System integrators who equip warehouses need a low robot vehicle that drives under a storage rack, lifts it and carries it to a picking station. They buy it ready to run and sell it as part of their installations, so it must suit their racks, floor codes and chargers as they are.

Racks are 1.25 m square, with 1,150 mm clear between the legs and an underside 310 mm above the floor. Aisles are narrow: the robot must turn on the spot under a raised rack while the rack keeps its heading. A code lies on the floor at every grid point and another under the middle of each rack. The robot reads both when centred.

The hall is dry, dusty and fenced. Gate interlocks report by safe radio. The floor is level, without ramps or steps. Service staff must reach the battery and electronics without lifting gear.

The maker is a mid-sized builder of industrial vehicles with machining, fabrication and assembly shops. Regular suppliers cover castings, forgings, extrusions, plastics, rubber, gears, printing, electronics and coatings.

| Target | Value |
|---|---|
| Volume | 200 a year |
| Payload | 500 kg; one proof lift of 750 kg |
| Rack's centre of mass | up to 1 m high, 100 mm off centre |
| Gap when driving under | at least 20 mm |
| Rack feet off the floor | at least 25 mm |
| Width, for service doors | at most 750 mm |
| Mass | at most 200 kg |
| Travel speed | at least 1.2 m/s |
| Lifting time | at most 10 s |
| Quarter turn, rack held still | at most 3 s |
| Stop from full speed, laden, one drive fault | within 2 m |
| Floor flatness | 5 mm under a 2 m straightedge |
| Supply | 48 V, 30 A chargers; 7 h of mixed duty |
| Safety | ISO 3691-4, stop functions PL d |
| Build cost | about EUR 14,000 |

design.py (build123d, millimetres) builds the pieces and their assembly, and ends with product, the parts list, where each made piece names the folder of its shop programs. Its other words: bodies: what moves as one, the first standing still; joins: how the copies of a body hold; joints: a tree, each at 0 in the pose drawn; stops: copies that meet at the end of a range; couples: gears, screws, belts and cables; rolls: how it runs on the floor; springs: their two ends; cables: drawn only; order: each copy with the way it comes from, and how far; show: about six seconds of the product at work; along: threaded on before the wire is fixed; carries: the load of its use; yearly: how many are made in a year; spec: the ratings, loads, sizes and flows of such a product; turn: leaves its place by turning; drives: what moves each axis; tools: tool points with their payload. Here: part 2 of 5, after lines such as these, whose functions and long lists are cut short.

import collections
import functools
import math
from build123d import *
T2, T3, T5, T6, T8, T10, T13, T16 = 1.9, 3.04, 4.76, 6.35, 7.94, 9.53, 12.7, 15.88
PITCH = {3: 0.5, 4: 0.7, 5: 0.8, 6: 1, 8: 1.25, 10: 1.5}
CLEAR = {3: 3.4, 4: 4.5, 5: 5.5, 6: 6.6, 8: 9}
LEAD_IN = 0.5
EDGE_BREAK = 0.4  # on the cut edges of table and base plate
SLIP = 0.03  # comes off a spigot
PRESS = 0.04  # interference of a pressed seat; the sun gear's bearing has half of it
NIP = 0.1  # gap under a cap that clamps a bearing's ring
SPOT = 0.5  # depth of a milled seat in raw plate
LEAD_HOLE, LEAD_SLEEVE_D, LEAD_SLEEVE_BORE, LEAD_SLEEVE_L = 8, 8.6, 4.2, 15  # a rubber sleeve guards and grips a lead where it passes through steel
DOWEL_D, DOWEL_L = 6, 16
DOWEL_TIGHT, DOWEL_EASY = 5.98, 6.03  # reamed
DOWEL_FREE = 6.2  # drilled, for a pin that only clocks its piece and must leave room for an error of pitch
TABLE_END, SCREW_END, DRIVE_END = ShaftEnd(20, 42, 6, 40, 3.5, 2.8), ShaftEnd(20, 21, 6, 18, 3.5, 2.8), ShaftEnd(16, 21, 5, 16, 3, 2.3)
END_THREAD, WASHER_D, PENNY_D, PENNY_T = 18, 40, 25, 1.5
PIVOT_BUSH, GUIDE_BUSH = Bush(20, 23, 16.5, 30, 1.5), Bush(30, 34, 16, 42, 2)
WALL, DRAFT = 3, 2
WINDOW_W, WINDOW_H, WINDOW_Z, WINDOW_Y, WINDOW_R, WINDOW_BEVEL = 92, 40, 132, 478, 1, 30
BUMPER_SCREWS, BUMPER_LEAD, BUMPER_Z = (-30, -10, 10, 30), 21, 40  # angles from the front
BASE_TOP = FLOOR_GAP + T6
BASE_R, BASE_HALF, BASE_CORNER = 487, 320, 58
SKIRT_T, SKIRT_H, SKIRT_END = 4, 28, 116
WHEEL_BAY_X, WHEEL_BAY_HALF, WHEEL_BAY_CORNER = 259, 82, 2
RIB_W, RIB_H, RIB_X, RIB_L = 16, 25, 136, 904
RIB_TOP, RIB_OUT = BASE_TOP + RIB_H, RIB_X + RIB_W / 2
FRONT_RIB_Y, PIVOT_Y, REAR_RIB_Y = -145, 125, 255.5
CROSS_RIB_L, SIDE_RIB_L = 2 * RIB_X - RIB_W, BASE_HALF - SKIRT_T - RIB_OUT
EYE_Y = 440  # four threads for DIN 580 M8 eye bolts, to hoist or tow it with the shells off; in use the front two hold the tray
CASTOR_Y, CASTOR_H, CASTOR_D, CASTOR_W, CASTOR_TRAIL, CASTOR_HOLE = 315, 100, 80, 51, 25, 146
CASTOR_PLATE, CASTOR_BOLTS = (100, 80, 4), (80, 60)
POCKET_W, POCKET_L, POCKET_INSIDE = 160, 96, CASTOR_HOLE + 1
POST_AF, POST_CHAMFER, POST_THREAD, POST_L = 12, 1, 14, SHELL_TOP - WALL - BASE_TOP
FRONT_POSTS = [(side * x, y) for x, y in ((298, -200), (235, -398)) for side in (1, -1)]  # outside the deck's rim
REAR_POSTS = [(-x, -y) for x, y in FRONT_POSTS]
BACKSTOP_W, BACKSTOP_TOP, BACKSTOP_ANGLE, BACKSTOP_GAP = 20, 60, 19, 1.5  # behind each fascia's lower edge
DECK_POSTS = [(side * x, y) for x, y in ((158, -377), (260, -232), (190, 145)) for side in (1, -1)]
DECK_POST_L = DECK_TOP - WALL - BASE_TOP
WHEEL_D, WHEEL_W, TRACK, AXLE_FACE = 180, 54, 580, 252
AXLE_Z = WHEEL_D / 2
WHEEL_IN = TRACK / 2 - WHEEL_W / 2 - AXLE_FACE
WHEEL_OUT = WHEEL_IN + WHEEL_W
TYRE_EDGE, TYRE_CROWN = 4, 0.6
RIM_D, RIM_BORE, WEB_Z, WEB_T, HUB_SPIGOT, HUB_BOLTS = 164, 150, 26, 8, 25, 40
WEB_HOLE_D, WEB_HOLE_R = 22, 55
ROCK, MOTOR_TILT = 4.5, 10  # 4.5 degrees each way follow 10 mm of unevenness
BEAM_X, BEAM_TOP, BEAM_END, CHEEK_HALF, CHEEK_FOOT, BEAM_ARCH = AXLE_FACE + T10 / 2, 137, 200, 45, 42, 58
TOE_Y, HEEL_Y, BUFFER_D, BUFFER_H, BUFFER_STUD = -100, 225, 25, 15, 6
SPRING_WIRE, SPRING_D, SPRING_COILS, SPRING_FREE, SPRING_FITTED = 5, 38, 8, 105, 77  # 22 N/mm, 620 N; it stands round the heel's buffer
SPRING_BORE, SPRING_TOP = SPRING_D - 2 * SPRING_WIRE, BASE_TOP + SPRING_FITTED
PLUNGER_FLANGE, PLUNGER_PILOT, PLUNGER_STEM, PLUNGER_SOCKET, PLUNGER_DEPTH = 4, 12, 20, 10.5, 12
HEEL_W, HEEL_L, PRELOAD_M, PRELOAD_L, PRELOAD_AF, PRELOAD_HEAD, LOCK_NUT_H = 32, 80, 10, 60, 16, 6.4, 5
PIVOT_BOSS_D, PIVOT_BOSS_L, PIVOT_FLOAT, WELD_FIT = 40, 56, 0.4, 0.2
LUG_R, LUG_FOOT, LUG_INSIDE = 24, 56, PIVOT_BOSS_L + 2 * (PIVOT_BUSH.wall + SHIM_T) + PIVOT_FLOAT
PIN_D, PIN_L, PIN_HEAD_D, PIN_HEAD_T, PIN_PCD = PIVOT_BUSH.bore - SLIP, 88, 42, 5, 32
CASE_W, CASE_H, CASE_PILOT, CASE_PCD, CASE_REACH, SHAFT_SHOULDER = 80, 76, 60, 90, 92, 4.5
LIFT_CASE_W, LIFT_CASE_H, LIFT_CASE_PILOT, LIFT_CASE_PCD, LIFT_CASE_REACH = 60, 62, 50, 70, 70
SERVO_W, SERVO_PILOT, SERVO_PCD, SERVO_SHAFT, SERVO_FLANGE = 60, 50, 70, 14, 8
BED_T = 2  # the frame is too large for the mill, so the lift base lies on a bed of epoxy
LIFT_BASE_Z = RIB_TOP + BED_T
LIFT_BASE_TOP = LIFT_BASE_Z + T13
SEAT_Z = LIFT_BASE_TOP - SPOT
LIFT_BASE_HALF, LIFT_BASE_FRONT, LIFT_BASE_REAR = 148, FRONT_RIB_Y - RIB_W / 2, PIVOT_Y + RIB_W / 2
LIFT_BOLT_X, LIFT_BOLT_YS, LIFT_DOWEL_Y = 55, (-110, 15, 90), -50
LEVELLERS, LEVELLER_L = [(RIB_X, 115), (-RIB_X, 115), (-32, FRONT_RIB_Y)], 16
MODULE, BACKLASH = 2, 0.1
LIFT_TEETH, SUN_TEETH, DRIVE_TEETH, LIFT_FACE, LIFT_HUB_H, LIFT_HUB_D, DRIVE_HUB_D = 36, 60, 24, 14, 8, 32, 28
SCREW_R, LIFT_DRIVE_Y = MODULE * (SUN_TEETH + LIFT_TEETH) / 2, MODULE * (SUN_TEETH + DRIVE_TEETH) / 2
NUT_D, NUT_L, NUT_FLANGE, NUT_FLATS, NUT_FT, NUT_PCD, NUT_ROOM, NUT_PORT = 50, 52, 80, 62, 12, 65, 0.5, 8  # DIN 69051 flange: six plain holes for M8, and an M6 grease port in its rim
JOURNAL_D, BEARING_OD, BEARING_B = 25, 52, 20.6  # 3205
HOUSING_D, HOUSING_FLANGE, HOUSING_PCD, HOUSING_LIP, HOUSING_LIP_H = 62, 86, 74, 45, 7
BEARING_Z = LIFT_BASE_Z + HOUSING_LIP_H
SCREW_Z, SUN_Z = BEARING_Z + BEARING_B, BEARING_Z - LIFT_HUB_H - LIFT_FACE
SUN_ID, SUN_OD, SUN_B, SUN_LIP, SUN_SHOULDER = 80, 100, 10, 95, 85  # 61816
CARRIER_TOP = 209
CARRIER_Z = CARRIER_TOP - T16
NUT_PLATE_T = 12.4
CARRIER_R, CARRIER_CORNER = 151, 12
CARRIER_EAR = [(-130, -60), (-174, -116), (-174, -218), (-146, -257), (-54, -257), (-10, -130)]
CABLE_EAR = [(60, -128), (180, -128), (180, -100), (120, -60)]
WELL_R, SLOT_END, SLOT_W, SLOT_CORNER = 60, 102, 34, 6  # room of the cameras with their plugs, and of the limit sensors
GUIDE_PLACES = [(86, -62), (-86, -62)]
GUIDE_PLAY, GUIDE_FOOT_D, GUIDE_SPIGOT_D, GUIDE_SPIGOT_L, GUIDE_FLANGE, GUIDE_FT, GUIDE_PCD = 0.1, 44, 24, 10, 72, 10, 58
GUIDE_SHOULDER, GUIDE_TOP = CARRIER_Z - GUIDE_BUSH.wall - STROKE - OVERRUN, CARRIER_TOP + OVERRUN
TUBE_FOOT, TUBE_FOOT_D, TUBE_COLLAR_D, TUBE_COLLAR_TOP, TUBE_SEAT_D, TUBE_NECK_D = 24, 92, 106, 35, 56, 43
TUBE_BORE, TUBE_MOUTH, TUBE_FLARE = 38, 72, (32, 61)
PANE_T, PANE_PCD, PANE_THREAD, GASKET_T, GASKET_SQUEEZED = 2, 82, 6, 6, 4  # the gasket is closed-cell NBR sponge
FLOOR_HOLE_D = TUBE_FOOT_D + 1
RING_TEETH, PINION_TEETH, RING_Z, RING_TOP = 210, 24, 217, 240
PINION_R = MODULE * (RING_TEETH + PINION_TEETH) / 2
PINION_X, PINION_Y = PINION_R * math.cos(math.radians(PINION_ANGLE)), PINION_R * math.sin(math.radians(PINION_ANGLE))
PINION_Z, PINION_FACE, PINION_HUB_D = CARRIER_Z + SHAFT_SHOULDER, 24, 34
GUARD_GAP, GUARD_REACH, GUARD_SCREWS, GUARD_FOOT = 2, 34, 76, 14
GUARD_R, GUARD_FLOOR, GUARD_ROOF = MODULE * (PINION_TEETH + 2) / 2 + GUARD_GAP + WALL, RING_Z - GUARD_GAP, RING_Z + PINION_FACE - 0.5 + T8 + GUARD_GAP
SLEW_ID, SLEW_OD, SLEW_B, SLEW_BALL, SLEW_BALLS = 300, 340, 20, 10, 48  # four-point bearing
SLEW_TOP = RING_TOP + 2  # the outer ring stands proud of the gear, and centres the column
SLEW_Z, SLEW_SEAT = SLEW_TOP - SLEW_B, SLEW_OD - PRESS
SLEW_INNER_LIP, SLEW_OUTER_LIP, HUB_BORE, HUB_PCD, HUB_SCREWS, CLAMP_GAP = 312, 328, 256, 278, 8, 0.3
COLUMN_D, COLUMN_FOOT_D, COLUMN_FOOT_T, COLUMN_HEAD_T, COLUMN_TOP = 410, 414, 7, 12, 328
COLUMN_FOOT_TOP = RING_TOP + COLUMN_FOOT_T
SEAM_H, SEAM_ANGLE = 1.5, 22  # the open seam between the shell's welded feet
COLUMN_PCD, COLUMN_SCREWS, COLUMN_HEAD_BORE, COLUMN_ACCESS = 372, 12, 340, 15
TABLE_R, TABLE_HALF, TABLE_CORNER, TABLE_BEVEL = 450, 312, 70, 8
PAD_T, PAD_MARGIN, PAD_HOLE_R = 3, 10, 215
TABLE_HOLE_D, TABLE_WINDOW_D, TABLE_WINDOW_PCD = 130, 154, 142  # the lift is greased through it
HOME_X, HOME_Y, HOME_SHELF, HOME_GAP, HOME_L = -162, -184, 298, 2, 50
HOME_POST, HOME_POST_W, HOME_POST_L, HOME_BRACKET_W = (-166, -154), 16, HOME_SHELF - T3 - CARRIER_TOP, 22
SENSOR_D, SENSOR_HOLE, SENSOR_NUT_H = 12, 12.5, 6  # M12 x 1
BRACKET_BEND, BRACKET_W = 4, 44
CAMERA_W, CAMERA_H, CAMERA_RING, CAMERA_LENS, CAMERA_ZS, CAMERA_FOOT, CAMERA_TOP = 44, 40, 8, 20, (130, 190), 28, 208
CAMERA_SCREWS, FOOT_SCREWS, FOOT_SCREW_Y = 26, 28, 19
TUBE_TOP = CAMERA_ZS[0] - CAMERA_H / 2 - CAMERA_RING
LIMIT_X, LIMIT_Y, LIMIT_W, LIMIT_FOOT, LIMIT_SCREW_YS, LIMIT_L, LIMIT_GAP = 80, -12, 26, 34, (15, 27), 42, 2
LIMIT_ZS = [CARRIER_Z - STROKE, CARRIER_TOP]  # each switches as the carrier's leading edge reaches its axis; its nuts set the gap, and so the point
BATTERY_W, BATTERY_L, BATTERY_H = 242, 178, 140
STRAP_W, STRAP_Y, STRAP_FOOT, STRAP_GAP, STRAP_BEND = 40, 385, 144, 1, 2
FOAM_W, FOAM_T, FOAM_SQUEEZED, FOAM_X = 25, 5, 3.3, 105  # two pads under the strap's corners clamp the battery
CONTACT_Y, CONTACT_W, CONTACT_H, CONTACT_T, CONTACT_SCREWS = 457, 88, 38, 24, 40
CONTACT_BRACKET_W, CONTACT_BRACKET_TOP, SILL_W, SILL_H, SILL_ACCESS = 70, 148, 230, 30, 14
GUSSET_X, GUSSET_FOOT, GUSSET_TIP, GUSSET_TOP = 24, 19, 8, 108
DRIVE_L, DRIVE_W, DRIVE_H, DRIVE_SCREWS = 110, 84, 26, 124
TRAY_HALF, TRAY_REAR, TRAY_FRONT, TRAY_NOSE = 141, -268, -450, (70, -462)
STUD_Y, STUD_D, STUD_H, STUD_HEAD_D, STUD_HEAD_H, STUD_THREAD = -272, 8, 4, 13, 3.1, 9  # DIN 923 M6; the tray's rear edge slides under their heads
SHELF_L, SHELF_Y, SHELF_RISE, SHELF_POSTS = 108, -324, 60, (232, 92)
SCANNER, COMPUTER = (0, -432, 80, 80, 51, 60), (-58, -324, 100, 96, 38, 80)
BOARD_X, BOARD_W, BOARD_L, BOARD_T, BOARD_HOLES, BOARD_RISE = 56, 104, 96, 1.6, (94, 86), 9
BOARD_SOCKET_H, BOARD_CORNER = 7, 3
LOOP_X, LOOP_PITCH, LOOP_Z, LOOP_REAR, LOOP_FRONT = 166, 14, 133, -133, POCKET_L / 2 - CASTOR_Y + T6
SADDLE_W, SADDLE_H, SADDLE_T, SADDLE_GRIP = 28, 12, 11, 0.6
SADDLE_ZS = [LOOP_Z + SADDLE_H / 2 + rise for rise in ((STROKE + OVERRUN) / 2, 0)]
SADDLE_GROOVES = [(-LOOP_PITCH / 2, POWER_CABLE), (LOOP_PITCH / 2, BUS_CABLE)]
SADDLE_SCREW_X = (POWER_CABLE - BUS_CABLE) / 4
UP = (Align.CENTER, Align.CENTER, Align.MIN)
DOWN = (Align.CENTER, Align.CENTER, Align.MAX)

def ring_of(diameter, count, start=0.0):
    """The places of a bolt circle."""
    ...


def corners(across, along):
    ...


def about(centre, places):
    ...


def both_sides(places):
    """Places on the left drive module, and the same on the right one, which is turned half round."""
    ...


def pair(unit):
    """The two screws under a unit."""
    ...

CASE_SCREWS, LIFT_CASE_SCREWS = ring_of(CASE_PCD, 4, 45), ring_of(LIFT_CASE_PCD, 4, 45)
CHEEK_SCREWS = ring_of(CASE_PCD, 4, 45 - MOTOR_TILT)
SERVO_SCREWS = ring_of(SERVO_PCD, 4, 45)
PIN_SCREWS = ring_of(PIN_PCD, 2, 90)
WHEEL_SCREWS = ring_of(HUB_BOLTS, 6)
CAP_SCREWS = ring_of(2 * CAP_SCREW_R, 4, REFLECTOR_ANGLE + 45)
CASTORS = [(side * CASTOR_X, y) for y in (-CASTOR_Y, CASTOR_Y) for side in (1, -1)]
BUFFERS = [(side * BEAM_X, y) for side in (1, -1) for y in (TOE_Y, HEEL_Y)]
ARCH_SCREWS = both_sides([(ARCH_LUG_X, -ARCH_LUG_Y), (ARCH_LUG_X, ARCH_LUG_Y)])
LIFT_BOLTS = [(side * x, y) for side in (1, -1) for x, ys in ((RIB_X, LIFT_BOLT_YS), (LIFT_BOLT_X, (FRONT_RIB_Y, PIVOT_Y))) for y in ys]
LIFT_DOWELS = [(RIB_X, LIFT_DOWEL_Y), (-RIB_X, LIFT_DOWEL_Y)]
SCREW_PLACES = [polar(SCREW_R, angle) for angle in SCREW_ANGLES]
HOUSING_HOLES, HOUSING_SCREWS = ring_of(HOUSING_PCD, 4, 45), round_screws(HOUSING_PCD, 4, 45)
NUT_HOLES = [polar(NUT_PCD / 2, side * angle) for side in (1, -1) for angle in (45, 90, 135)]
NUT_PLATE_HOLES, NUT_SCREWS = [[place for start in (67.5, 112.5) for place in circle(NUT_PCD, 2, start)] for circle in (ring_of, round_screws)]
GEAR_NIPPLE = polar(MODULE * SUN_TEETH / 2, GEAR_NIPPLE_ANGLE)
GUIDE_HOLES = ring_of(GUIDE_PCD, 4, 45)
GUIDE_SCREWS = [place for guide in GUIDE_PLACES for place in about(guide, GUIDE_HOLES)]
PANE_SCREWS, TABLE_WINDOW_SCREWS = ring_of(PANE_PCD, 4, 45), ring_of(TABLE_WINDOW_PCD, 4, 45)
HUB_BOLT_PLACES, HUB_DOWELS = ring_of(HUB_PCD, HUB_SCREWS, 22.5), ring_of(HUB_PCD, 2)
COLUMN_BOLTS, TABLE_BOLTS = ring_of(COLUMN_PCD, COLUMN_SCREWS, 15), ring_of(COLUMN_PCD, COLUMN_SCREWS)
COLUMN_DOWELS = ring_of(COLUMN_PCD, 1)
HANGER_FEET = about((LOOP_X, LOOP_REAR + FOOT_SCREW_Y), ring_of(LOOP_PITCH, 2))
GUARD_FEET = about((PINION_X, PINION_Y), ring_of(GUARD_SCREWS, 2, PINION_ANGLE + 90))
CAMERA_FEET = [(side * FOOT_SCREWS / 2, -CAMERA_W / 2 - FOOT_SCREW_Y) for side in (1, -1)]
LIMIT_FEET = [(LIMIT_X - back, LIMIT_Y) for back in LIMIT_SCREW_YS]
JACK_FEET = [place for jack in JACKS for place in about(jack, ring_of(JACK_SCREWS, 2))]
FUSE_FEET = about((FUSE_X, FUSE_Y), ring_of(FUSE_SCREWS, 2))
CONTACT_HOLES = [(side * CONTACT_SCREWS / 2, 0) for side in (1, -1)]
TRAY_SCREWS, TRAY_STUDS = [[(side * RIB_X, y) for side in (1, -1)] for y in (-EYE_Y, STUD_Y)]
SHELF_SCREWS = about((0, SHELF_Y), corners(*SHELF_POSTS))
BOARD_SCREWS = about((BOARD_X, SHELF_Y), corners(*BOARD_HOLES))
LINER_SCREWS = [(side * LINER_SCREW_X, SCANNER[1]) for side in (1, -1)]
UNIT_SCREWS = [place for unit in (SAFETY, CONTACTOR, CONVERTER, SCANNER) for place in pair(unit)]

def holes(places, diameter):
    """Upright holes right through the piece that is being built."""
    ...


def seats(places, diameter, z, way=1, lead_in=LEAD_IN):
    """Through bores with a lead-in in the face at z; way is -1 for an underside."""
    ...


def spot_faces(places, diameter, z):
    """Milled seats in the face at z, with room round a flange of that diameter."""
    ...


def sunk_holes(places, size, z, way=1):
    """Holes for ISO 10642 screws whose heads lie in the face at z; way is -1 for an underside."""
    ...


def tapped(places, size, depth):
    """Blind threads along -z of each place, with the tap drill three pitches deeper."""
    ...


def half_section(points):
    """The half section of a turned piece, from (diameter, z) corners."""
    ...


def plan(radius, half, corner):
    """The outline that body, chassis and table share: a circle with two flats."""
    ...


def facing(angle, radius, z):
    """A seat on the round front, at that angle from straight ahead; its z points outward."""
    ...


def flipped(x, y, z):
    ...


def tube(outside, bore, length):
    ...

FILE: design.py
# ---------------------------------------------------------------- Chassis


def bent_strip(path, thickness, radius, width):
    """A strip bent through right angles: path is its middle line in y and z, width lies along x."""
    with BuildSketch(Plane.YZ) as section:
        with BuildLine():
            FilletPolyline(*path, radius=radius + thickness / 2)
        trace(line_width=thickness)
    with BuildPart() as strip:
        extrude(section.sketch, width / 2, both=True)
    return strip.part


def base_outline():
    with BuildSketch() as outline:
        add(plan(BASE_R, BASE_HALF, BASE_CORNER))
        with Locations(*both_sides([(WHEEL_BAY_X + 50, 0)])):
            RectangleRounded(100, 2 * WHEEL_BAY_HALF, 8, mode=Mode.SUBTRACT)
        fillet([v for v in outline.vertices() if abs(v.X) > BASE_HALF - 1 and abs(v.Y) < SKIRT_END], WHEEL_BAY_CORNER)
        with Locations(*CASTORS):
            Circle(CASTOR_HOLE / 2, mode=Mode.SUBTRACT)
        Circle(FLOOR_HOLE_D / 2, mode=Mode.SUBTRACT)
    return outline.sketch


BASE_SUNK = {5: FRONT_POSTS + REAR_POSTS + DECK_POSTS, 4: ARCH_SCREWS}
BASE_THREADS = {6: BUFFERS, 4: JACK_FEET + FUSE_FEET}


def make_base_plate():
    with BuildPart() as plate:
        extrude(base_outline(), T6)
        chamfer(plate.faces().filter_by(Plane.XY).edges(), EDGE_BREAK)
        for size, places in BASE_SUNK.items():
            sunk_holes(places, size, 0, -1)
        for size, places in BASE_THREADS.items():
            seats(places, size, 0, -1, EDGE_BREAK)
    return plate.part


RIB_THREADS = {8: (-EYE_Y, *LIFT_BOLT_YS, EYE_Y), 6: (STUD_Y, STRAP_Y)}


def make_long_rib():
    with BuildPart() as rib:
        Box(RIB_W, RIB_L, RIB_H, align=UP)
        for size, ys in RIB_THREADS.items():
            holes([(0, y) for y in ys], size)
        holes([(0, LIFT_DOWEL_Y)], DOWEL_TIGHT)
    return rib.part


def make_cross_rib():
    with BuildPart() as rib:
        Box(CROSS_RIB_L, RIB_W, RIB_H, align=UP)
        holes([(LIFT_BOLT_X, 0), (-LIFT_BOLT_X, 0)], 8)
    return rib.part


def make_side_rib():
    with BuildPart() as rib:
        Box(SIDE_RIB_L, RIB_W, RIB_H, align=UP)
    return rib.part


def make_skirt():
    with BuildPart() as skirt:
        extrude(plan(BASE_R, BASE_HALF, BASE_CORNER), SKIRT_H)
        extrude(plan(BASE_R - SKIRT_T, BASE_HALF - SKIRT_T, BASE_CORNER - SKIRT_T), SKIRT_H, mode=Mode.SUBTRACT)
        split(bisect_by=Plane.XZ.offset(SKIRT_END))
        for angles, diameter in ((BUMPER_SCREWS, CLEAR[5]), ((BUMPER_LEAD,), LEAD_HOLE)):
            with Locations(*[facing(angle, BASE_R, BUMPER_Z - BASE_TOP) for angle in angles]):
                Cylinder(diameter / 2, 4 * SKIRT_T, mode=Mode.SUBTRACT)
    return skirt.part


POCKET_H = CASTOR_H - BASE_TOP
POCKET_THREADS = {8: corners(*CASTOR_BOLTS), 4: [(side * DRIVE_SCREWS / 2, 0) for side in (1, -1)]}


def pocket_outline():
    with BuildSketch() as outline:
        RectangleRounded(POCKET_W, POCKET_L, 2)
    return outline.sketch


def make_pocket_roof():
    """On two legs it bridges a castor's hole. The castor is screwed to it from below; a servo drive sits on each front one."""
    with BuildPart() as roof:
        extrude(pocket_outline(), T10)
        for size, places in POCKET_THREADS.items():
            holes(places, size)
    return roof.part


def make_pocket_leg():
    with BuildPart() as leg:
        Box(POCKET_L, POCKET_H, T6, align=UP)
    return leg.part


def backstop_outline():
    with BuildSketch() as outline:
        Rectangle(BACKSTOP_W, BACKSTOP_TOP - BASE_TOP, align=(Align.CENTER, Align.MIN))
        fillet(outline.vertices().group_by(Axis.Y)[-1], 3)
    return outline.sketch


def make_backstop():
    """Takes a blow on the stop button or the panel from the fascia into the chassis."""
    with BuildPart() as backstop:
        extrude(backstop_outline(), T6)
    return backstop.part


CONTACT_SUNK = about((0, WINDOW_Z - BASE_TOP), CONTACT_HOLES)


def contact_outline():
    with BuildSketch() as outline:
        Rectangle(SILL_W, SILL_H, align=(Align.CENTER, Align.MIN))
        Rectangle(CONTACT_BRACKET_W, CONTACT_BRACKET_TOP - BASE_TOP, align=(Align.CENTER, Align.MIN))
        fillet([v for v in outline.vertices() if v.Y > 1], 6)
        with Locations(*[((CONTACT_Y - T6 / 2) * math.tan(math.radians(angle)), BUMPER_Z - BASE_TOP) for angle in BUMPER_SCREWS[1:3]]):
            Circle(SILL_ACCESS / 2, mode=Mode.SUBTRACT)  # the driver reaches two of the bumper's screws through these
    return outline.sketch


def make_contact_bracket():
    """Its sill is the battery's rear stop. Its upright and two gussets take the push of docking into the base plate."""
    with BuildPart() as bracket:
        extrude(contact_outline(), T6)
        sunk_holes(CONTACT_SUNK, 5, T6)
    return bracket.part


def gusset_outline():
    with BuildSketch() as outline:
        Polygon((0, 0), (GUSSET_FOOT, 0), (GUSSET_TIP, GUSSET_TOP - BASE_TOP), (0, GUSSET_TOP - BASE_TOP), align=None)
    return outline.sketch


def make_contact_gusset():
    with BuildPart() as gusset:
        extrude(gusset_outline(), T6)
    return gusset.part


CLAMP_LUG_THREAD = [(SADDLE_SCREW_X, SADDLE_ZS[1] - CASTOR_H)]


def clamp_lug_outline():
    with BuildSketch() as outline:
        Rectangle(SADDLE_W, LOOP_Z + SADDLE_H - CASTOR_H, align=(Align.CENTER, Align.MIN))
        fillet(outline.vertices().group_by(Axis.Y)[-1], 3)
    return outline.sketch


def make_clamp_lug():
    """On the left front pocket; it holds the standing end of the cable loop."""
    with BuildPart() as lug:
        extrude(clamp_lug_outline(), T6)
        holes(CLAMP_LUG_THREAD, 4)
    return lug.part


def make_lead_sleeve():
    return tube(LEAD_SLEEVE_D, LEAD_SLEEVE_BORE, LEAD_SLEEVE_L)


def hexagon_post(length):
    """A spanner holds it on the base plate's M5 screw; the cover's M4 screw goes into its top."""
    corner = POST_AF / math.cos(math.radians(30))
    with BuildPart() as post:
        with BuildSketch():
            RegularPolygon(POST_AF / 2, 6, major_radius=False)
        extrude(amount=length)
        revolve(half_section([(0, 0), (corner + 2, 0), (corner + 2, length - POST_CHAMFER - 1), (corner - 2 * POST_CHAMFER, length), (0, length)]), mode=Mode.INTERSECT)
        tapped([(0, 0, length)], 4, POST_THREAD)
        tapped([flipped(0, 0, 0)], 5, POST_THREAD)
    return post.part


def make_cover_post():
    return hexagon_post(POST_L)


def make_deck_post():
    return hexagon_post(DECK_POST_L)


def lug_outline():
    """About the pivot; its foot stands on the base plate, astride a side rib."""
    foot = BASE_TOP - AXLE_Z
    with BuildSketch() as outline:
        Circle(LUG_R)
        Polygon((-LUG_FOOT / 2, foot), (LUG_FOOT / 2, foot), (LUG_R, 0), (-LUG_R, 0), align=None)
        with Locations((0, foot)):
            Rectangle(RIB_W + WELD_FIT, 2 * RIB_H + WELD_FIT, mode=Mode.SUBTRACT)
    return outline.sketch


def make_pivot_lug():
    with BuildPart() as lug:
        extrude(lug_outline(), T13)
        seats([(0, 0)], PIVOT_BUSH.bore, T13)
        holes(PIN_SCREWS, 5)
    return lug.part


# ---------------------------------------------------------------- Suspension


def over_buffer(y, width):
    """The height of a face of that width at toe or heel, which meets its buffer at the end of the swing."""
    swing = math.radians(ROCK)
    return AXLE_Z + (BASE_TOP + BUFFER_H - AXLE_Z) / math.cos(swing) + (abs(y - PIVOT_Y) + width / 2) * math.tan(swing)


def beam_outline():
    """The arm from the side, about the axle: toe, cheek, arch over the side rib, and the tail under the heel plate."""
    tip, toe = TOE_Y - BUFFER_D / 2, over_buffer(TOE_Y, BUFFER_D)
    below = [(tip, toe), (tip + BUFFER_D, toe), (-CHEEK_HALF, CHEEK_FOOT), (CHEEK_HALF, CHEEK_FOOT), (PIVOT_Y - LUG_R, BEAM_ARCH), (PIVOT_Y + LUG_R, BEAM_ARCH), (BEAM_END, SPRING_TOP)]
    above = [(BEAM_END, BEAM_TOP), (-CHEEK_HALF, BEAM_TOP), (tip, toe + BUFFER_H)]
    with BuildSketch() as outline:
        Polygon(*[(y, z - AXLE_Z) for y, z in below + above], align=None)
        fillet(outline.vertices().group_by(Axis.Y)[-1].sort_by(Axis.X)[0], LUG_R)
        with Locations((PIVOT_Y, 0)):
            Circle((PIVOT_BOSS_D + WELD_FIT) / 2, mode=Mode.SUBTRACT)
    return outline.sketch


def make_wheel_carrier():
    """The arm's beam; the same piece serves left and right."""
    with BuildPart() as carrier:
        extrude(beam_outline(), T10)
        holes([(0, 0)], CASE_PILOT)
        holes(CHEEK_SCREWS, CLEAR[6])
    return carrier.part


def heel_outline():
    """About the preload screw."""
    with BuildSketch() as outline:
        with Locations((0, (HEEL_W - HEEL_L) / 2)):
            RectangleRounded(HEEL_W, HEEL_L, 6)
    return outline.sketch


def make_heel_plate():
    """The arm goes in over the slack spring; the screw in this plate then squeezes it."""
    with BuildPart() as plate:
        extrude(heel_outline(), T10)
        holes([(0, 0)], PRELOAD_M)
    return plate.part


def make_suspension_spring():
    return tube(SPRING_D, SPRING_BORE, SPRING_FITTED)


DRILL_CONE = math.tan(math.radians(90 - 118 / 2)) / 2
PLUNGER_L, SOCKET_Z = SPRING_TOP - over_buffer(HEEL_Y, PLUNGER_STEM - 2), PLUNGER_FLANGE - PLUNGER_DEPTH
PLUNGER_SHANK = [(PLUNGER_STEM - 2, -PLUNGER_L), (PLUNGER_STEM, 1 - PLUNGER_L), (PLUNGER_STEM, -PLUNGER_PILOT - 3.5), (SPRING_BORE - 1, -PLUNGER_PILOT), (SPRING_BORE - 1, 0)]
PRELOAD_TIP = SPRING_TOP + SOCKET_Z - DRILL_CONE * (PLUNGER_SOCKET - PRELOAD_M + 0.8 * PITCH[PRELOAD_M])


def make_spring_plunger():
    """The spring's upper seat. The preload screw stands in its socket, and its stem is the bump stop."""
    socket = [(PLUNGER_SOCKET, PLUNGER_FLANGE), (PLUNGER_SOCKET, SOCKET_Z), (0, SOCKET_Z - DRILL_CONE * PLUNGER_SOCKET)]
    with BuildPart() as plunger:
        revolve(half_section([(0, -PLUNGER_L), *PLUNGER_SHANK, (SPRING_D, 0), (SPRING_D, PLUNGER_FLANGE), *socket]))
    return plunger.part


def make_pivot_boss():
    with BuildPart() as boss:
        Cylinder(PIVOT_BOSS_D / 2, PIVOT_BOSS_L, align=UP)
        for z, way in ((PIVOT_BOSS_L, 1), (0, -1)):
            seats([(0, 0)], PIVOT_BUSH.outside, z, way, PIVOT_BUSH.wall)
    return boss.part


PIN_SHANK = [(PIN_D - 2, -PIN_L), (PIN_D, 1 - PIN_L), (PIN_D, 0)]


def make_pivot_pin():
    """Its head is screwed to the outer lug, so that it can neither turn nor creep out."""
    with BuildPart() as pin:
        revolve(half_section([(0, -PIN_L), *PIN_SHANK, (PIN_HEAD_D, 0), (PIN_HEAD_D, PIN_HEAD_T), (0, PIN_HEAD_T)]))
        holes(PIN_SCREWS, CLEAR[5])
    return pin.part


HUB_OUTER_SIDE = [(RIM_BORE + 1, WHEEL_OUT), (RIM_BORE, WHEEL_OUT - LEAD_IN), (RIM_BORE, WEB_Z + WEB_T), (HUB_SPIGOT, WEB_Z + WEB_T)]
HUB_INNER_SIDE = [(RIM_BORE + 1, WHEEL_IN), (RIM_BORE, WHEEL_IN + LEAD_IN), (RIM_BORE, WEB_Z), (HUB_SPIGOT + 1, WEB_Z), (HUB_SPIGOT, WEB_Z + LEAD_IN)]
WEB_HOLES = ring_of(2 * WEB_HOLE_R, 6, 30)


def make_wheel_hub():
    with BuildPart() as hub:
        revolve(half_section([(RIM_D, WHEEL_IN), (RIM_D, WHEEL_OUT), *HUB_OUTER_SIDE, *HUB_INNER_SIDE[::-1]]))
        holes(WHEEL_SCREWS, CLEAR[6])
        holes(CAP_SCREWS, 4)
        holes(WEB_HOLES, WEB_HOLE_D)
    return hub.part


def make_tyre():
    """The polyurethane tread, which the wheel's maker casts onto the hub."""
    edge = WHEEL_D - 2 * TYRE_CROWN
    with BuildSketch(Plane.XZ) as section:
        Polygon(*[(d / 2, z) for d, z in ((RIM_D, WHEEL_IN), (edge, WHEEL_IN), (WHEEL_D, WHEEL_IN + WHEEL_W / 2), (edge, WHEEL_OUT), (RIM_D, WHEEL_OUT))], align=None)
        fillet(section.vertices().group_by(Axis.X)[1], TYRE_EDGE)
    with BuildPart() as tyre:
        revolve(section.sketch)
    return tyre.part


# ---------------------------------------------------------------- Lift


def gear_outline(teeth):
    """Involute teeth of 20 degrees; one tooth is centred on +x."""
    pressure, pitch = math.radians(20), MODULE * teeth / 2
    base, root, tip = pitch * math.cos(pressure), pitch - 1.25 * MODULE, pitch + MODULE

    def spot(radius, tooth, side):
        roll = math.acos(min(base / radius, 1))
        half = (math.pi * MODULE / 2 - BACKLASH) / (2 * pitch) + math.tan(pressure) - pressure - math.tan(roll) + roll
        turn = 2 * math.pi * tooth / teeth + side * half
        return Vector(radius * math.cos(turn), radius * math.sin(turn))

    edges, start = [], max(base, root)
    for k in range(teeth):
        for side in (-1, 1):
            edges.append(Edge.make_three_point_arc(*[spot(r, k, side) for r in (start, (start + tip) / 2, tip)]))
            if start > root:
                edges.append(Edge.make_line(spot(root, k, side), spot(start, k, side)))
        edges += [Edge.make_line(spot(tip, k, -1), spot(tip, k, 1)), Edge.make_line(spot(root, k, 1), spot(root, k + 1, -1))]
    return Face(Wire(edges))


def key_seat(end, start):
    """The key's seat on the +x side of a shaft end that begins at z = start."""
    with BuildSketch(Plane.YZ.offset(end.d / 2 - end.seat)) as seat:
        with Locations((0, start + end.length / 2)):
            SlotOverall(end.key_l, end.key_w, rotation=90)
    return seat.sketch


def keyed_gear(teeth, length, face, hub, end):
    """Its hub is at z = 0; the bore has its keyway toward +x, and a lead-in at both ends."""
    with BuildPart() as gear:
        extrude(Pos(0, 0, length - face) * gear_outline(teeth), face, dir=(0, 0, 1))
        Cylinder(hub / 2, length - face, align=UP)
        seats([(0, 0)], end.d, length)
        seats([(0, 0)], end.d, 0, -1)
        Box(end.d / 2 + end.way, end.key_w, length, align=(Align.MIN, Align.CENTER, Align.MIN), mode=Mode.SUBTRACT)
    return gear.part


LIFT_GEAR_L = LIFT_HUB_H + LIFT_FACE
PINION_L = RING_Z + PINION_FACE - 0.5 - PINION_Z
LIFT_GEAR = (LIFT_TEETH, LIFT_GEAR_L, LIFT_FACE, LIFT_HUB_D, SCREW_END)
LIFT_PINION = (DRIVE_TEETH, LIFT_GEAR_L, LIFT_FACE, DRIVE_HUB_D, DRIVE_END)
TABLE_PINION = (PINION_TEETH, PINION_L, PINION_FACE, PINION_HUB_D, TABLE_END)


def make_lift_gear():
    return keyed_gear(*LIFT_GEAR)


def make_lift_pinion():
    return keyed_gear(*LIFT_PINION)


def make_pinion():
    return keyed_gear(*TABLE_PINION)


SUN_SEAT = SUN_OD - PRESS / 2
SUN_INSIDE = [(SUN_SEAT + 1, 0), (SUN_SEAT, LEAD_IN), (SUN_SEAT, SUN_B), (SUN_LIP, SUN_B), (SUN_LIP, LIFT_FACE)]


def make_sun_gear():
    with BuildPart() as gear:
        extrude(gear_outline(SUN_TEETH), LIFT_FACE, dir=(0, 0, 1))
        revolve(half_section([(0, 0), *SUN_INSIDE, (0, LIFT_FACE)]), mode=Mode.SUBTRACT)
    return gear.part


TUBE_COLLAR, TUBE_SEAT, TUBE_JOURNAL = BASE_TOP + GASKET_SQUEEZED, TUBE_SEAT_D + PRESS, SUN_ID + PRESS / 2
TUBE_LOWER = [(TUBE_FOOT_D - 1, TUBE_FOOT), (TUBE_FOOT_D, TUBE_FOOT + LEAD_IN), (TUBE_FOOT_D, TUBE_COLLAR), (TUBE_COLLAR_D, TUBE_COLLAR)]
TUBE_UPPER = [(TUBE_NECK_D, TUBE_TOP), (TUBE_NECK_D, SEAT_Z), (TUBE_SEAT - 1, SEAT_Z), (TUBE_SEAT, SEAT_Z - LEAD_IN), (TUBE_SEAT, LIFT_BASE_Z), (TUBE_JOURNAL - 1, LIFT_BASE_Z), (TUBE_JOURNAL, LIFT_BASE_Z - LEAD_IN),
              (TUBE_JOURNAL, SUN_Z), (SUN_SHOULDER, SUN_Z), (SUN_SHOULDER, TUBE_COLLAR_TOP), (TUBE_COLLAR_D, TUBE_COLLAR_TOP)]
TUBE_INSIDE = [(TUBE_MOUTH, TUBE_FOOT), (TUBE_MOUTH, TUBE_FLARE[0]), (TUBE_BORE, TUBE_FLARE[1]), (TUBE_BORE, TUBE_TOP)]


def make_sight_tube():
    """Pressed into the lift base from below; it reaches from the camera's ring light down through the base plate."""
    with BuildPart() as sight:
        revolve(half_section(TUBE_LOWER + TUBE_UPPER[::-1] + TUBE_INSIDE[::-1]))
        tapped([flipped(x, y, TUBE_FOOT) for x, y in PANE_SCREWS], 3, PANE_THREAD)
    return sight.part


def make_tube_gasket():
    return tube(TUBE_COLLAR_D, FLOOR_HOLE_D, GASKET_T)


def pane_outline(diameter, screws):
    with BuildSketch() as outline:
        Circle(diameter / 2)
        with Locations(*screws):
            Circle(CLEAR[3] / 2, mode=Mode.SUBTRACT)
    return outline.sketch


def make_floor_window():
    with BuildPart() as pane:
        extrude(pane_outline(TUBE_FOOT_D, PANE_SCREWS), PANE_T)
    return pane.part


def make_end_washer():
    with BuildPart() as washer:
        Cylinder(WASHER_D / 2, T8, align=UP)
        sunk_holes([(0, 0)], 8, T8)
    return washer.part


def make_epoxy_bed():
    """Laid wet on the bare ribs. The waxed lift base sinks into it on three set screws, until it is level and the tube's gasket has its squeeze; it is bolted tight after the cure."""
    with BuildPart() as bed:
        with BuildSketch():
            with Locations((0, (FRONT_RIB_Y + PIVOT_Y) / 2)):
                Rectangle(2 * RIB_OUT, PIVOT_Y - FRONT_RIB_Y + RIB_W)
                Rectangle(CROSS_RIB_L, PIVOT_Y - FRONT_RIB_Y - RIB_W, mode=Mode.SUBTRACT)
        extrude(amount=BED_T)
        for places, diameter in ((LIFT_BOLTS + LEVELLERS, CLEAR[8]), (LIFT_DOWELS, DOWEL_D)):
            holes(places, diameter)
    return bed.part


def lift_base_outline():
    with BuildSketch() as outline:
        with Locations((0, (LIFT_BASE_FRONT + LIFT_BASE_REAR) / 2)):
            RectangleRounded(2 * LIFT_BASE_HALF, LIFT_BASE_REAR - LIFT_BASE_FRONT, 6)
    return outline.sketch


LIFT_BASE_THREADS = {8: GUIDE_SCREWS + LEVELLERS, 6: [*HOUSING_SCREWS, GEAR_NIPPLE], 5: CAMERA_FEET + LIMIT_FEET}


def make_lift_base():
    with BuildPart() as plate:
        extrude(lift_base_outline(), T13)
        for places, flange, spigot in ((SCREW_PLACES, HOUSING_FLANGE, HOUSING_D), (GUIDE_PLACES, GUIDE_FLANGE, GUIDE_SPIGOT_D)):
            spot_faces(places, flange, T13)
            seats(places, spigot, T13 - SPOT)
        seats([(0, LIFT_DRIVE_Y)], LIFT_CASE_PILOT, T13)
        holes([(0, 0)], TUBE_SEAT_D)
        holes(LIFT_BOLTS, CLEAR[8])
        holes(LIFT_DOWELS[:1], DOWEL_EASY)
        holes(LIFT_DOWELS[1:], DOWEL_FREE)
        for size, places in LIFT_BASE_THREADS.items():
            holes(places, size)
        sunk_holes(about((0, LIFT_DRIVE_Y), LIFT_CASE_SCREWS), 5, 0, -1)
    return plate.part


HOUSING_H, HOUSING_SPIGOT_L = HOUSING_LIP_H + BEARING_B - NIP, T13 - SPOT
HOUSING_OUTSIDE = [(HOUSING_D - SLIP - 1, 0), (HOUSING_D - SLIP, LEAD_IN), (HOUSING_D - SLIP, HOUSING_SPIGOT_L), (HOUSING_FLANGE, HOUSING_SPIGOT_L), (HOUSING_FLANGE, HOUSING_H)]
HOUSING_INSIDE = [(BEARING_OD + 1, HOUSING_H), (BEARING_OD, HOUSING_H - LEAD_IN), (BEARING_OD, HOUSING_LIP_H), (HOUSING_LIP, HOUSING_LIP_H), (HOUSING_LIP, 0)]


def make_thrust_housing():
    """A screw's sealed bearing stands on its lip, and the cap clamps it there."""
    with BuildPart() as housing:
        revolve(half_section(HOUSING_OUTSIDE + HOUSING_INSIDE))
        holes(HOUSING_HOLES, CLEAR[6])
    return housing.part


def make_bearing_cap():
    with BuildPart() as cap:
        add(tube(HOUSING_FLANGE, HOUSING_LIP, T5))
        holes(HOUSING_HOLES, CLEAR[6])
    return cap.part


POST_COLLAR, POST_HIGH, POST_D = GUIDE_SHOULDER - SEAT_Z, GUIDE_TOP - SEAT_Z, GUIDE_BUSH.bore - GUIDE_PLAY
POST_FOOT = [(GUIDE_SPIGOT_D - SLIP - 1, -GUIDE_SPIGOT_L), (GUIDE_SPIGOT_D - SLIP, LEAD_IN - GUIDE_SPIGOT_L), (GUIDE_SPIGOT_D - SLIP, 0), (GUIDE_FLANGE, 0), (GUIDE_FLANGE, GUIDE_FT)]
POST_SHAFT = [(GUIDE_FOOT_D, GUIDE_FT), (GUIDE_FOOT_D, POST_COLLAR), (POST_D, POST_COLLAR), (POST_D, POST_HIGH - 1), (POST_D - 2, POST_HIGH)]


def make_lift_post():
    """Four screws hold its flange. Its collar is the lift's lower stop, the washer on its top the upper one."""
    with BuildPart() as post:
        revolve(half_section([(0, -GUIDE_SPIGOT_L), *POST_FOOT, *POST_SHAFT, (0, POST_HIGH)]))
        tapped([(0, 0, POST_HIGH)], 8, END_THREAD)
        holes(GUIDE_HOLES, CLEAR[8])
    return post.part

NUT_PLATE_THREADS = {8: NUT_HOLES, 6: NUT_PLATE_HOLES}


def make_nut_plate():
    """A ball nut's flange is screwed to it from below on the bench, and the carrier from above in the robot."""
    with BuildPart() as plate:
        add(tube(NUT_FLANGE, NUT_D + NUT_ROOM, NUT_PLATE_T))
        for size, places in NUT_PLATE_THREADS.items():
            holes(places, size)
    return plate.part


def carrier_outline():
    with BuildSketch() as well:
        Circle(WELL_R)
        with Locations((0, LIMIT_Y)):
            RectangleRounded(SLOT_END, SLOT_W, SLOT_CORNER, align=(Align.MIN, Align.CENTER))
    with BuildSketch() as outline:
        Circle(CARRIER_R)
        Polygon(*CARRIER_EAR, align=None)
        Polygon(*CABLE_EAR, align=None)
        fillet([v for v in outline.vertices() if v.Y < -1], CARRIER_CORNER)
        add(well.sketch, mode=Mode.SUBTRACT)
    return outline.sketch


CARRIER_THREADS = {8: HUB_BOLT_PLACES, 5: HANGER_FEET + GUARD_FEET}


def make_lift_carrier():
    """It rests on the nuts' plates; each nut finds its place in its bore before it is screwed tight."""
    with BuildPart() as carrier:
        extrude(carrier_outline(), T16)
        seats(GUIDE_PLACES, GUIDE_BUSH.outside, 0, -1, GUIDE_BUSH.wall)
        spot_faces(SCREW_PLACES, NUT_FLANGE, 0)
        seats(SCREW_PLACES, NUT_D + NUT_ROOM, SPOT, -1)
        seats([(PINION_X, PINION_Y)], CASE_PILOT, 0, -1)
        holes([*NUT_SCREWS, HOME_POST], CLEAR[6])
        for size, places in CARRIER_THREADS.items():
            holes(places, size)
        holes(HUB_DOWELS, DOWEL_TIGHT)
        holes([(HOME_X, HOME_Y)], LEAD_HOLE)
        sunk_holes(about((PINION_X, PINION_Y), CASE_SCREWS), 6, T16)
    return carrier.part


# ---------------------------------------------------------------- Turntable

HUB_H = SLEW_TOP - CLAMP_GAP - CARRIER_TOP
SLEW_HUB_OUTSIDE = [(SLEW_INNER_LIP, 0), (SLEW_INNER_LIP, SLEW_Z - CARRIER_TOP), (SLEW_ID - SLIP, SLEW_Z - CARRIER_TOP), (SLEW_ID - SLIP, HUB_H - 1), (SLEW_ID - SLIP - 2, HUB_H)]
RING_H = RING_TOP - RING_Z
RING_INSIDE = [(SLEW_SEAT + 1, RING_H), (SLEW_SEAT, RING_H - LEAD_IN), (SLEW_SEAT, SLEW_Z - RING_Z), (SLEW_OUTER_LIP, SLEW_Z - RING_Z), (SLEW_OUTER_LIP, 0)]


def make_slewing_hub():
    with BuildPart() as hub:
        revolve(half_section([(HUB_BORE, 0), *SLEW_HUB_OUTSIDE, (HUB_BORE, HUB_H)]))
        holes(HUB_BOLT_PLACES, CLEAR[8])
        holes(HUB_DOWELS[:1], DOWEL_EASY)
        holes(HUB_DOWELS[1:], DOWEL_FREE)
    return hub.part


def make_clamp_ring():
    with BuildPart() as ring:
        add(tube(SLEW_INNER_LIP, HUB_BORE, T5))
        holes(HUB_BOLT_PLACES, CLEAR[8])
    return ring.part


def make_ring_gear():
    with BuildPart() as ring:
        extrude(gear_outline(RING_TEETH), RING_H, dir=(0, 0, 1))
        revolve(half_section([(0, RING_H), *RING_INSIDE, (0, 0)]), mode=Mode.SUBTRACT)
        holes(COLUMN_BOLTS, 8)
        holes(COLUMN_DOWELS, DOWEL_TIGHT)
    return ring.part


def guard_block(half, reach, bottom, top):
    """A block round the pinion, which stands toward +x here; it reaches in toward the table's axis."""
    with BuildPart() as block:
        with BuildSketch(Plane.XY.offset(bottom)):
            with Locations((PINION_R - reach / 2, 0)):
                SlotCenterToCenter(reach, 2 * half)
        extrude(amount=top - bottom)
    return block.part


def make_gear_guard():
    """Closes off the mesh of pinion and ring gear. It is slid in from outside, and the column still passes it from above."""
    tip, foot = MODULE * (RING_TEETH + 2) + 2 * GUARD_GAP, COLUMN_FOOT_D + 2 * GUARD_GAP
    with BuildPart() as guard:
        add(guard_block(GUARD_R, GUARD_REACH, CARRIER_TOP, GUARD_ROOF + WALL))
        with BuildSketch(Plane.XY.offset(CARRIER_TOP)):
            with Locations((PINION_R, 0)):
                SlotCenterToCenter(GUARD_SCREWS, GUARD_FOOT, rotation=90)
        extrude(amount=GUARD_FLOOR - CARRIER_TOP)
        add(guard_block(PINION_HUB_D / 2 + GUARD_GAP, 2 * GUARD_REACH, CARRIER_TOP - 1, RING_TOP), mode=Mode.SUBTRACT)
        add(guard_block(GUARD_R - WALL, 2 * GUARD_REACH, GUARD_FLOOR, GUARD_ROOF), mode=Mode.SUBTRACT)
        revolve(half_section([(0, GUARD_FLOOR), (tip, GUARD_FLOOR), (tip, RING_TOP + GUARD_GAP), (foot, RING_TOP + GUARD_GAP), (foot, COLUMN_TOP), (0, COLUMN_TOP)]), mode=Mode.SUBTRACT)
        holes(about((PINION_R, 0), ring_of(GUARD_SCREWS, 2, 90)), CLEAR[5])
    return guard.part


FOOT_PILOT, FOOT_RECESS = SLEW_OD + 2 * SLIP, SLEW_TOP - RING_TOP - PRESS  # turned to suit the pressed-in ring
FOOT_INSIDE = [(FOOT_PILOT + 0.6, 0), (FOOT_PILOT, 0.3), (FOOT_PILOT, FOOT_RECESS), (SLEW_OUTER_LIP, FOOT_RECESS)]


def make_column_foot():
    """Its screws draw it down on the gear; its recess is a little too shallow for the bearing's outer ring, and so clamps it."""
    with BuildPart() as foot:
        revolve(half_section([*FOOT_INSIDE, (SLEW_OUTER_LIP, COLUMN_FOOT_T), (COLUMN_FOOT_D, COLUMN_FOOT_T), (COLUMN_FOOT_D, 0)]))
        holes(COLUMN_BOLTS, CLEAR[8])
        holes(COLUMN_DOWELS, DOWEL_FREE)
    return foot.part


COLUMN_H, COLUMN_HEAD_D = COLUMN_TOP - 1 - COLUMN_FOOT_TOP, COLUMN_D - 2 * T3 - WELD_FIT


def make_column_shell():
    """It stands on a short foot below each of the table's screws."""
    with BuildPart() as shell:
        add(tube(COLUMN_D, COLUMN_D - 2 * T3, COLUMN_H))
        section = half_section([(COLUMN_PCD, 0), (COLUMN_FOOT_D, 0), (COLUMN_FOOT_D, SEAM_H), (COLUMN_PCD, SEAM_H)])
        for k in range(COLUMN_SCREWS):
            revolve(Rot(0, 0, 360 * (k + 0.5) / COLUMN_SCREWS - SEAM_ANGLE / 2) * section, Axis.Z, SEAM_ANGLE, mode=Mode.SUBTRACT)
    return shell.part


def make_column_head():
    """Welded inside the shell, so that no seam shows."""
    with BuildPart() as head:
        add(tube(COLUMN_HEAD_D, COLUMN_HEAD_BORE, COLUMN_HEAD_T))
        holes(TABLE_BOLTS, 8)
        holes(COLUMN_BOLTS, COLUMN_ACCESS)  # the driver reaches the foot's screws through these
    return head.part


def make_table():
    with BuildPart() as table:
        extrude(plan(TABLE_R, TABLE_HALF, TABLE_CORNER), T13)
        chamfer(table.edges().group_by(Axis.Z)[-1], TABLE_BEVEL)
        holes([(0, 0)], TABLE_HOLE_D)
        with Locations((0, 0, T13)):
            Cylinder(TABLE_WINDOW_D / 2 + 0.5, PANE_T + 0.5, align=DOWN, mode=Mode.SUBTRACT)
        underside, seat, top = table.faces().filter_by(Plane.XY).sort_by(Axis.Z)
        chamfer([*underside.edges(), *seat.inner_wires().edges(), *top.inner_wires().edges()], EDGE_BREAK)
        sunk_holes(TABLE_BOLTS, 8, T13)
        holes(TABLE_WINDOW_SCREWS, 3)
        holes([(HOME_X, HOME_Y)], 6)
    return table.part


def pad_outline():
    with BuildSketch() as outline:
        add(plan(TABLE_R - PAD_MARGIN, TABLE_HALF - PAD_MARGIN, TABLE_CORNER - PAD_MARGIN))
        Circle(PAD_HOLE_R, mode=Mode.SUBTRACT)
    return outline.sketch


def make_table_pad():
    with BuildPart() as pad:
        extrude(pad_outline(), PAD_T)
    return pad.part


def make_table_window():
    with BuildPart() as pane:
        extrude(pane_outline(TABLE_WINDOW_D, TABLE_WINDOW_SCREWS), PANE_T)
    return pane.part


# ---------------------------------------------------------------- Brackets and trays


def make_home_post():
    with BuildPart() as post:
        Box(HOME_POST_W, HOME_POST_W, HOME_POST_L, align=UP)
        tapped([Pos(0, 0, HOME_POST_L), flipped(0, 0, 0)], 6, END_THREAD)
    return post.part


def home_outline():
    """It reaches from the top of the post to the sensor."""
    with BuildSketch() as outline:
        SlotCenterPoint((Vector(HOME_POST) + Vector(HOME_X, HOME_Y)) / 2, HOME_POST, HOME_BRACKET_W)
        for place, diameter in ((HOME_POST, CLEAR[6]), ((HOME_X, HOME_Y), SENSOR_HOLE)):
            with Locations(place):
                Circle(diameter / 2, mode=Mode.SUBTRACT)
    return outline.sketch


def make_home_bracket():
    with BuildPart() as bracket:
        extrude(home_outline(), T3)
    return bracket.part


def angle_path(foot, high):
    return [(-foot, T3 / 2), (-T3 / 2, T3 / 2), (-T3 / 2, high)]


def angle_bracket(width, foot, high, foot_holes, wall_holes, wall_hole_d):
    """An upright whose back is at y = 0, on a foot that points to -y."""
    with BuildPart() as bracket:
        add(bent_strip(angle_path(foot, high), T3, BRACKET_BEND, width))
        holes(foot_holes, CLEAR[5])
        with Locations(*[Location((x, 0, z), (90, 0, 0)) for x, z in wall_holes]):
            Cylinder(wall_hole_d / 2, 3 * T3, mode=Mode.SUBTRACT)
    return bracket.part


BRACKET_FEET = [(side * FOOT_SCREWS / 2, -FOOT_SCREW_Y) for side in (1, -1)]
CAMERA_BRACKET = (BRACKET_W, CAMERA_FOOT, CAMERA_TOP - LIFT_BASE_TOP, BRACKET_FEET, [(side * CAMERA_SCREWS / 2, z - LIFT_BASE_TOP) for z in CAMERA_ZS for side in (1, -1)], CLEAR[4])
LIMIT_BRACKET = (LIMIT_W, LIMIT_FOOT, LIMIT_ZS[1] + 16 - LIFT_BASE_TOP, [(0, -back) for back in LIMIT_SCREW_YS], [(0, z - LIFT_BASE_TOP) for z in LIMIT_ZS], SENSOR_HOLE)
CABLE_HANGER = (SADDLE_W, CAMERA_FOOT, CARRIER_Z - SADDLE_ZS[0] + SADDLE_H / 2, about((0, -FOOT_SCREW_Y), ring_of(LOOP_PITCH, 2)), [(SADDLE_SCREW_X, CARRIER_Z - SADDLE_ZS[0])], CLEAR[4])


def make_camera_bracket():
    return angle_bracket(*CAMERA_BRACKET)


def make_limit_bracket():
    return angle_bracket(*LIMIT_BRACKET)


def make_cable_hanger():
    return angle_bracket(*CABLE_HANGER)


def make_cable_saddle():
    """Its grooves are shallower than the cables, so that its screw squeezes them against the plate at z = 0."""
    with BuildPart() as saddle:
        Box(SADDLE_W, SADDLE_H, SADDLE_T, align=UP)
        fillet(saddle.edges().filter_by(Axis.Y).group_by(Axis.Z)[-1], 3)
        with BuildSketch(Plane.XZ):
            for x, d in SADDLE_GROOVES:
                with Locations((x, 0)):
                    SlotOverall(2 * (d - SADDLE_GRIP), d, rotation=90)
        extrude(amount=SADDLE_H, both=True, mode=Mode.SUBTRACT)
        holes([(SADDLE_SCREW_X, 0)], CLEAR[4])
    return saddle.part


STRAP_LEG, STRAP_HIGH = BATTERY_W / 2 + STRAP_GAP + T2 / 2, BASE_TOP + BATTERY_H + FOAM_SQUEEZED - RIB_TOP + T2 / 2
STRAP_PATH = [(-STRAP_FOOT, T2 / 2), (-STRAP_LEG, T2 / 2), (-STRAP_LEG, STRAP_HIGH), (STRAP_LEG, STRAP_HIGH), (STRAP_LEG, T2 / 2), (STRAP_FOOT, T2 / 2)]


def make_battery_strap():
    """Its span lies along y."""
    with BuildPart() as strap:
        add(bent_strip(STRAP_PATH, T2, STRAP_BEND, STRAP_W))
        holes([(0, RIB_X), (0, -RIB_X)], CLEAR[6])
    return strap.part


def tray_outline():
    """Open notches take the two studs and the two screws."""
    notch_x, notch_y = [v - STUD_D / 2 - 0.3 for v in TRAY_STUDS[0]]
    half = [(notch_x - 2, TRAY_REAR), (notch_x, STUD_Y), (notch_x, notch_y), (TRAY_HALF, notch_y), (TRAY_HALF, TRAY_FRONT), (TRAY_NOSE[0] + 20, TRAY_FRONT), TRAY_NOSE]
    with BuildSketch() as outline:
        Polygon(*half[::-1], *[(-x, y) for x, y in half], align=None)
        fillet(outline.vertices(), 3)
        with Locations(*[(x + math.copysign(RIB_W / 2, x), y) for x, y in TRAY_SCREWS]):
            SlotCenterToCenter(RIB_W, CLEAR[8], mode=Mode.SUBTRACT)
        with Locations(*SHELF_SCREWS, *UNIT_SCREWS):
            Circle(CLEAR[4] / 2, mode=Mode.SUBTRACT)
    return outline.sketch


def make_electronics_tray():
    with BuildPart() as tray:
        extrude(tray_outline(), T3)
        holes(LINER_SCREWS, 3)
    return tray.part


def shelf_outline():
    with BuildSketch() as outline:
        with Locations((0, SHELF_Y)):
            RectangleRounded(SHELF_POSTS[0] + 16, SHELF_L, 6)
        with Locations(*SHELF_SCREWS, *pair(COMPUTER)):
            Circle(CLEAR[4] / 2, mode=Mode.SUBTRACT)
    return outline.sketch


def make_electronics_shelf():
    with BuildPart() as shelf:
        extrude(shelf_outline(), T3)
        holes(BOARD_SCREWS, 3)
    return shelf.part


def make_control_board():
    with BuildPart() as board:
        with BuildSketch():
            RectangleRounded(BOARD_W, BOARD_L, BOARD_CORNER)
        extrude(amount=BOARD_T)
        holes(corners(*BOARD_HOLES), 3.2)
    return board.part


# ---------------------------------------------------------------- Bought: drives


def motor_seat(reach=CASE_REACH, height=CASE_H):
    """Where a servo's flange lies on a reducer; its z is the servo's shaft."""
    return Location(Plane((reach, 0, -height / 2), (0, 1, 0), (-1, 0, 0)))


def make_reducer_case():
    """A bevel head with a planetary input stage along +x; its mounting face is z = 0."""
    with BuildPart() as case:
        Box(CASE_W, CASE_W, CASE_H, align=DOWN)
        chamfer(case.edges().filter_by(Axis.Z), 4)
        Cylinder(CASE_PILOT / 2 - SLIP / 2, 4, align=UP)
        with Locations(motor_seat()):
            Cylinder(35, CASE_REACH - CASE_W / 2, align=UP, mode=Mode.ADD)
            Box(SERVO_W, SERVO_W, 14, align=UP)
            Cylinder(SERVO_PILOT / 2, 4, align=UP, mode=Mode.SUBTRACT)
            Cylinder(11.05, CASE_REACH, align=UP, mode=Mode.SUBTRACT)
            with Locations((0, 0, 32)):  # room of the planet wheels
                Cylinder(28.2, 16, align=UP, mode=Mode.SUBTRACT)
        with Locations((0, 0, 6 - CASE_H)):
            Cylinder(15.05, CASE_H, align=UP, mode=Mode.SUBTRACT)
        with Locations((0, 0, -CASE_H / 2)):  # room of the bevel wheels
            Cylinder(31, 48, mode=Mode.SUBTRACT)
        tapped(CASE_SCREWS, 6, 14)
        tapped([motor_seat() * flipped(x, y, 0) for x, y in SERVO_SCREWS], 5, 11)
    return case.part


def make_reducer_input():
    """Coupling, planet carrier and bevel pinion, in the servo's frame."""
    with BuildPart() as shaft:
        revolve(half_section([(SERVO_SHAFT, 5), (22, 5), (22, 32.2), (56, 32.2), (56, 47.8), (22, 47.8), (22, 66), (16, 76), (0, 76), (0, 30), (SERVO_SHAFT, 30)]))
        Box(SERVO_SHAFT / 2 + 2.3, 5, 30, align=(Align.MIN, Align.CENTER, Align.MIN), mode=Mode.SUBTRACT)
    return shaft.part


BEVEL_WHEEL = [(0, 6.2 - CASE_H), (30, 6.2 - CASE_H), (30, -CASE_H / 2 - 23.8), (60, -CASE_H / 2 - 23.8), (60, -CASE_H / 2 - 14), (30, -CASE_H / 2 - 11.5)]


def make_wheel_reducer_output():
    with BuildPart() as output:
        revolve(half_section([*BEVEL_WHEEL, (30, 4.5), (54, 4.5), (54, WEB_Z), (HUB_SPIGOT - SLIP, WEB_Z), (HUB_SPIGOT - SLIP, WEB_Z + 4), (HUB_SPIGOT - 1, WEB_Z + 4.5), (0, WEB_Z + 4.5)]))
        tapped([(x, y, WEB_Z) for x, y in WHEEL_SCREWS], 6, 14)
    return output.part


def keyed_output(inside, shoulder, end, thread):
    """An output shaft: its part inside the case, then a shoulder and a keyed end with a thread."""
    tip = shoulder + end.length
    with BuildPart() as output:
        revolve(half_section([*inside, (inside[-1][0], shoulder), (end.d - SLIP, shoulder), (end.d - SLIP, tip - LEAD_IN), (end.d - 1, tip), (0, tip)]))
        tapped([(0, 0, tip)], thread, END_THREAD)
        extrude(key_seat(end, shoulder), end.key_w, mode=Mode.SUBTRACT)
    return output.part


def make_gear_reducer_output():
    return keyed_output(BEVEL_WHEEL, SHAFT_SHOULDER, TABLE_END, 8)


LIFT_MOTOR_SEAT, LIFT_SHOULDER = motor_seat(LIFT_CASE_REACH, LIFT_CASE_H), LIFT_BASE_TOP - BEARING_Z


def make_lift_reducer_case():
    """Built like the larger reducers, in the 60 frame."""
    with BuildPart() as case:
        Box(LIFT_CASE_W, LIFT_CASE_W, LIFT_CASE_H, align=DOWN)
        chamfer(case.edges().filter_by(Axis.Z), 2)
        Cylinder(LIFT_CASE_PILOT / 2 - SLIP / 2, 3, align=UP)
        with Locations(LIFT_MOTOR_SEAT):
            Cylinder(29, LIFT_CASE_REACH - LIFT_CASE_W / 2, align=UP)
            Box(SERVO_W, SERVO_W, 14, align=UP)
            Cylinder(SERVO_PILOT / 2, 4, align=UP, mode=Mode.SUBTRACT)
            Cylinder(11.05, LIFT_CASE_REACH, align=UP, mode=Mode.SUBTRACT)
            with Locations((0, 0, 20)):  # room of the planet wheels
                Cylinder(23.2, 16, align=UP, mode=Mode.SUBTRACT)
        with Locations((0, 0, 5 - LIFT_CASE_H)):
            Cylinder(12.05, LIFT_CASE_H, align=UP, mode=Mode.SUBTRACT)
        with Locations((0, 0, -LIFT_CASE_H / 2)):  # room of the bevel wheels
            Cylinder(24, 40, mode=Mode.SUBTRACT)
        tapped(LIFT_CASE_SCREWS, 5, 14)
        tapped([LIFT_MOTOR_SEAT * flipped(x, y, 0) for x, y in SERVO_SCREWS], 5, 11)
    return case.part


def make_lift_reducer_input():
    with BuildPart() as shaft:
        revolve(half_section([(SERVO_SHAFT, 5), (22, 5), (22, 20.2), (46, 20.2), (46, 35.8), (22, 35.8), (22, 49), (16, 57), (0, 57), (0, 30), (SERVO_SHAFT, 30)]))
        Box(SERVO_SHAFT / 2 + 2.3, 5, 30, align=(Align.MIN, Align.CENTER, Align.MIN), mode=Mode.SUBTRACT)
    return shaft.part


def make_lift_reducer_output():
    floor, middle = 5.2 - LIFT_CASE_H, -LIFT_CASE_H / 2
    return keyed_output([(0, floor), (24, floor), (24, middle - 19.8), (46, middle - 19.8), (46, middle - 13), (24, middle - 11.5)], LIFT_SHOULDER, DRIVE_END, 5)
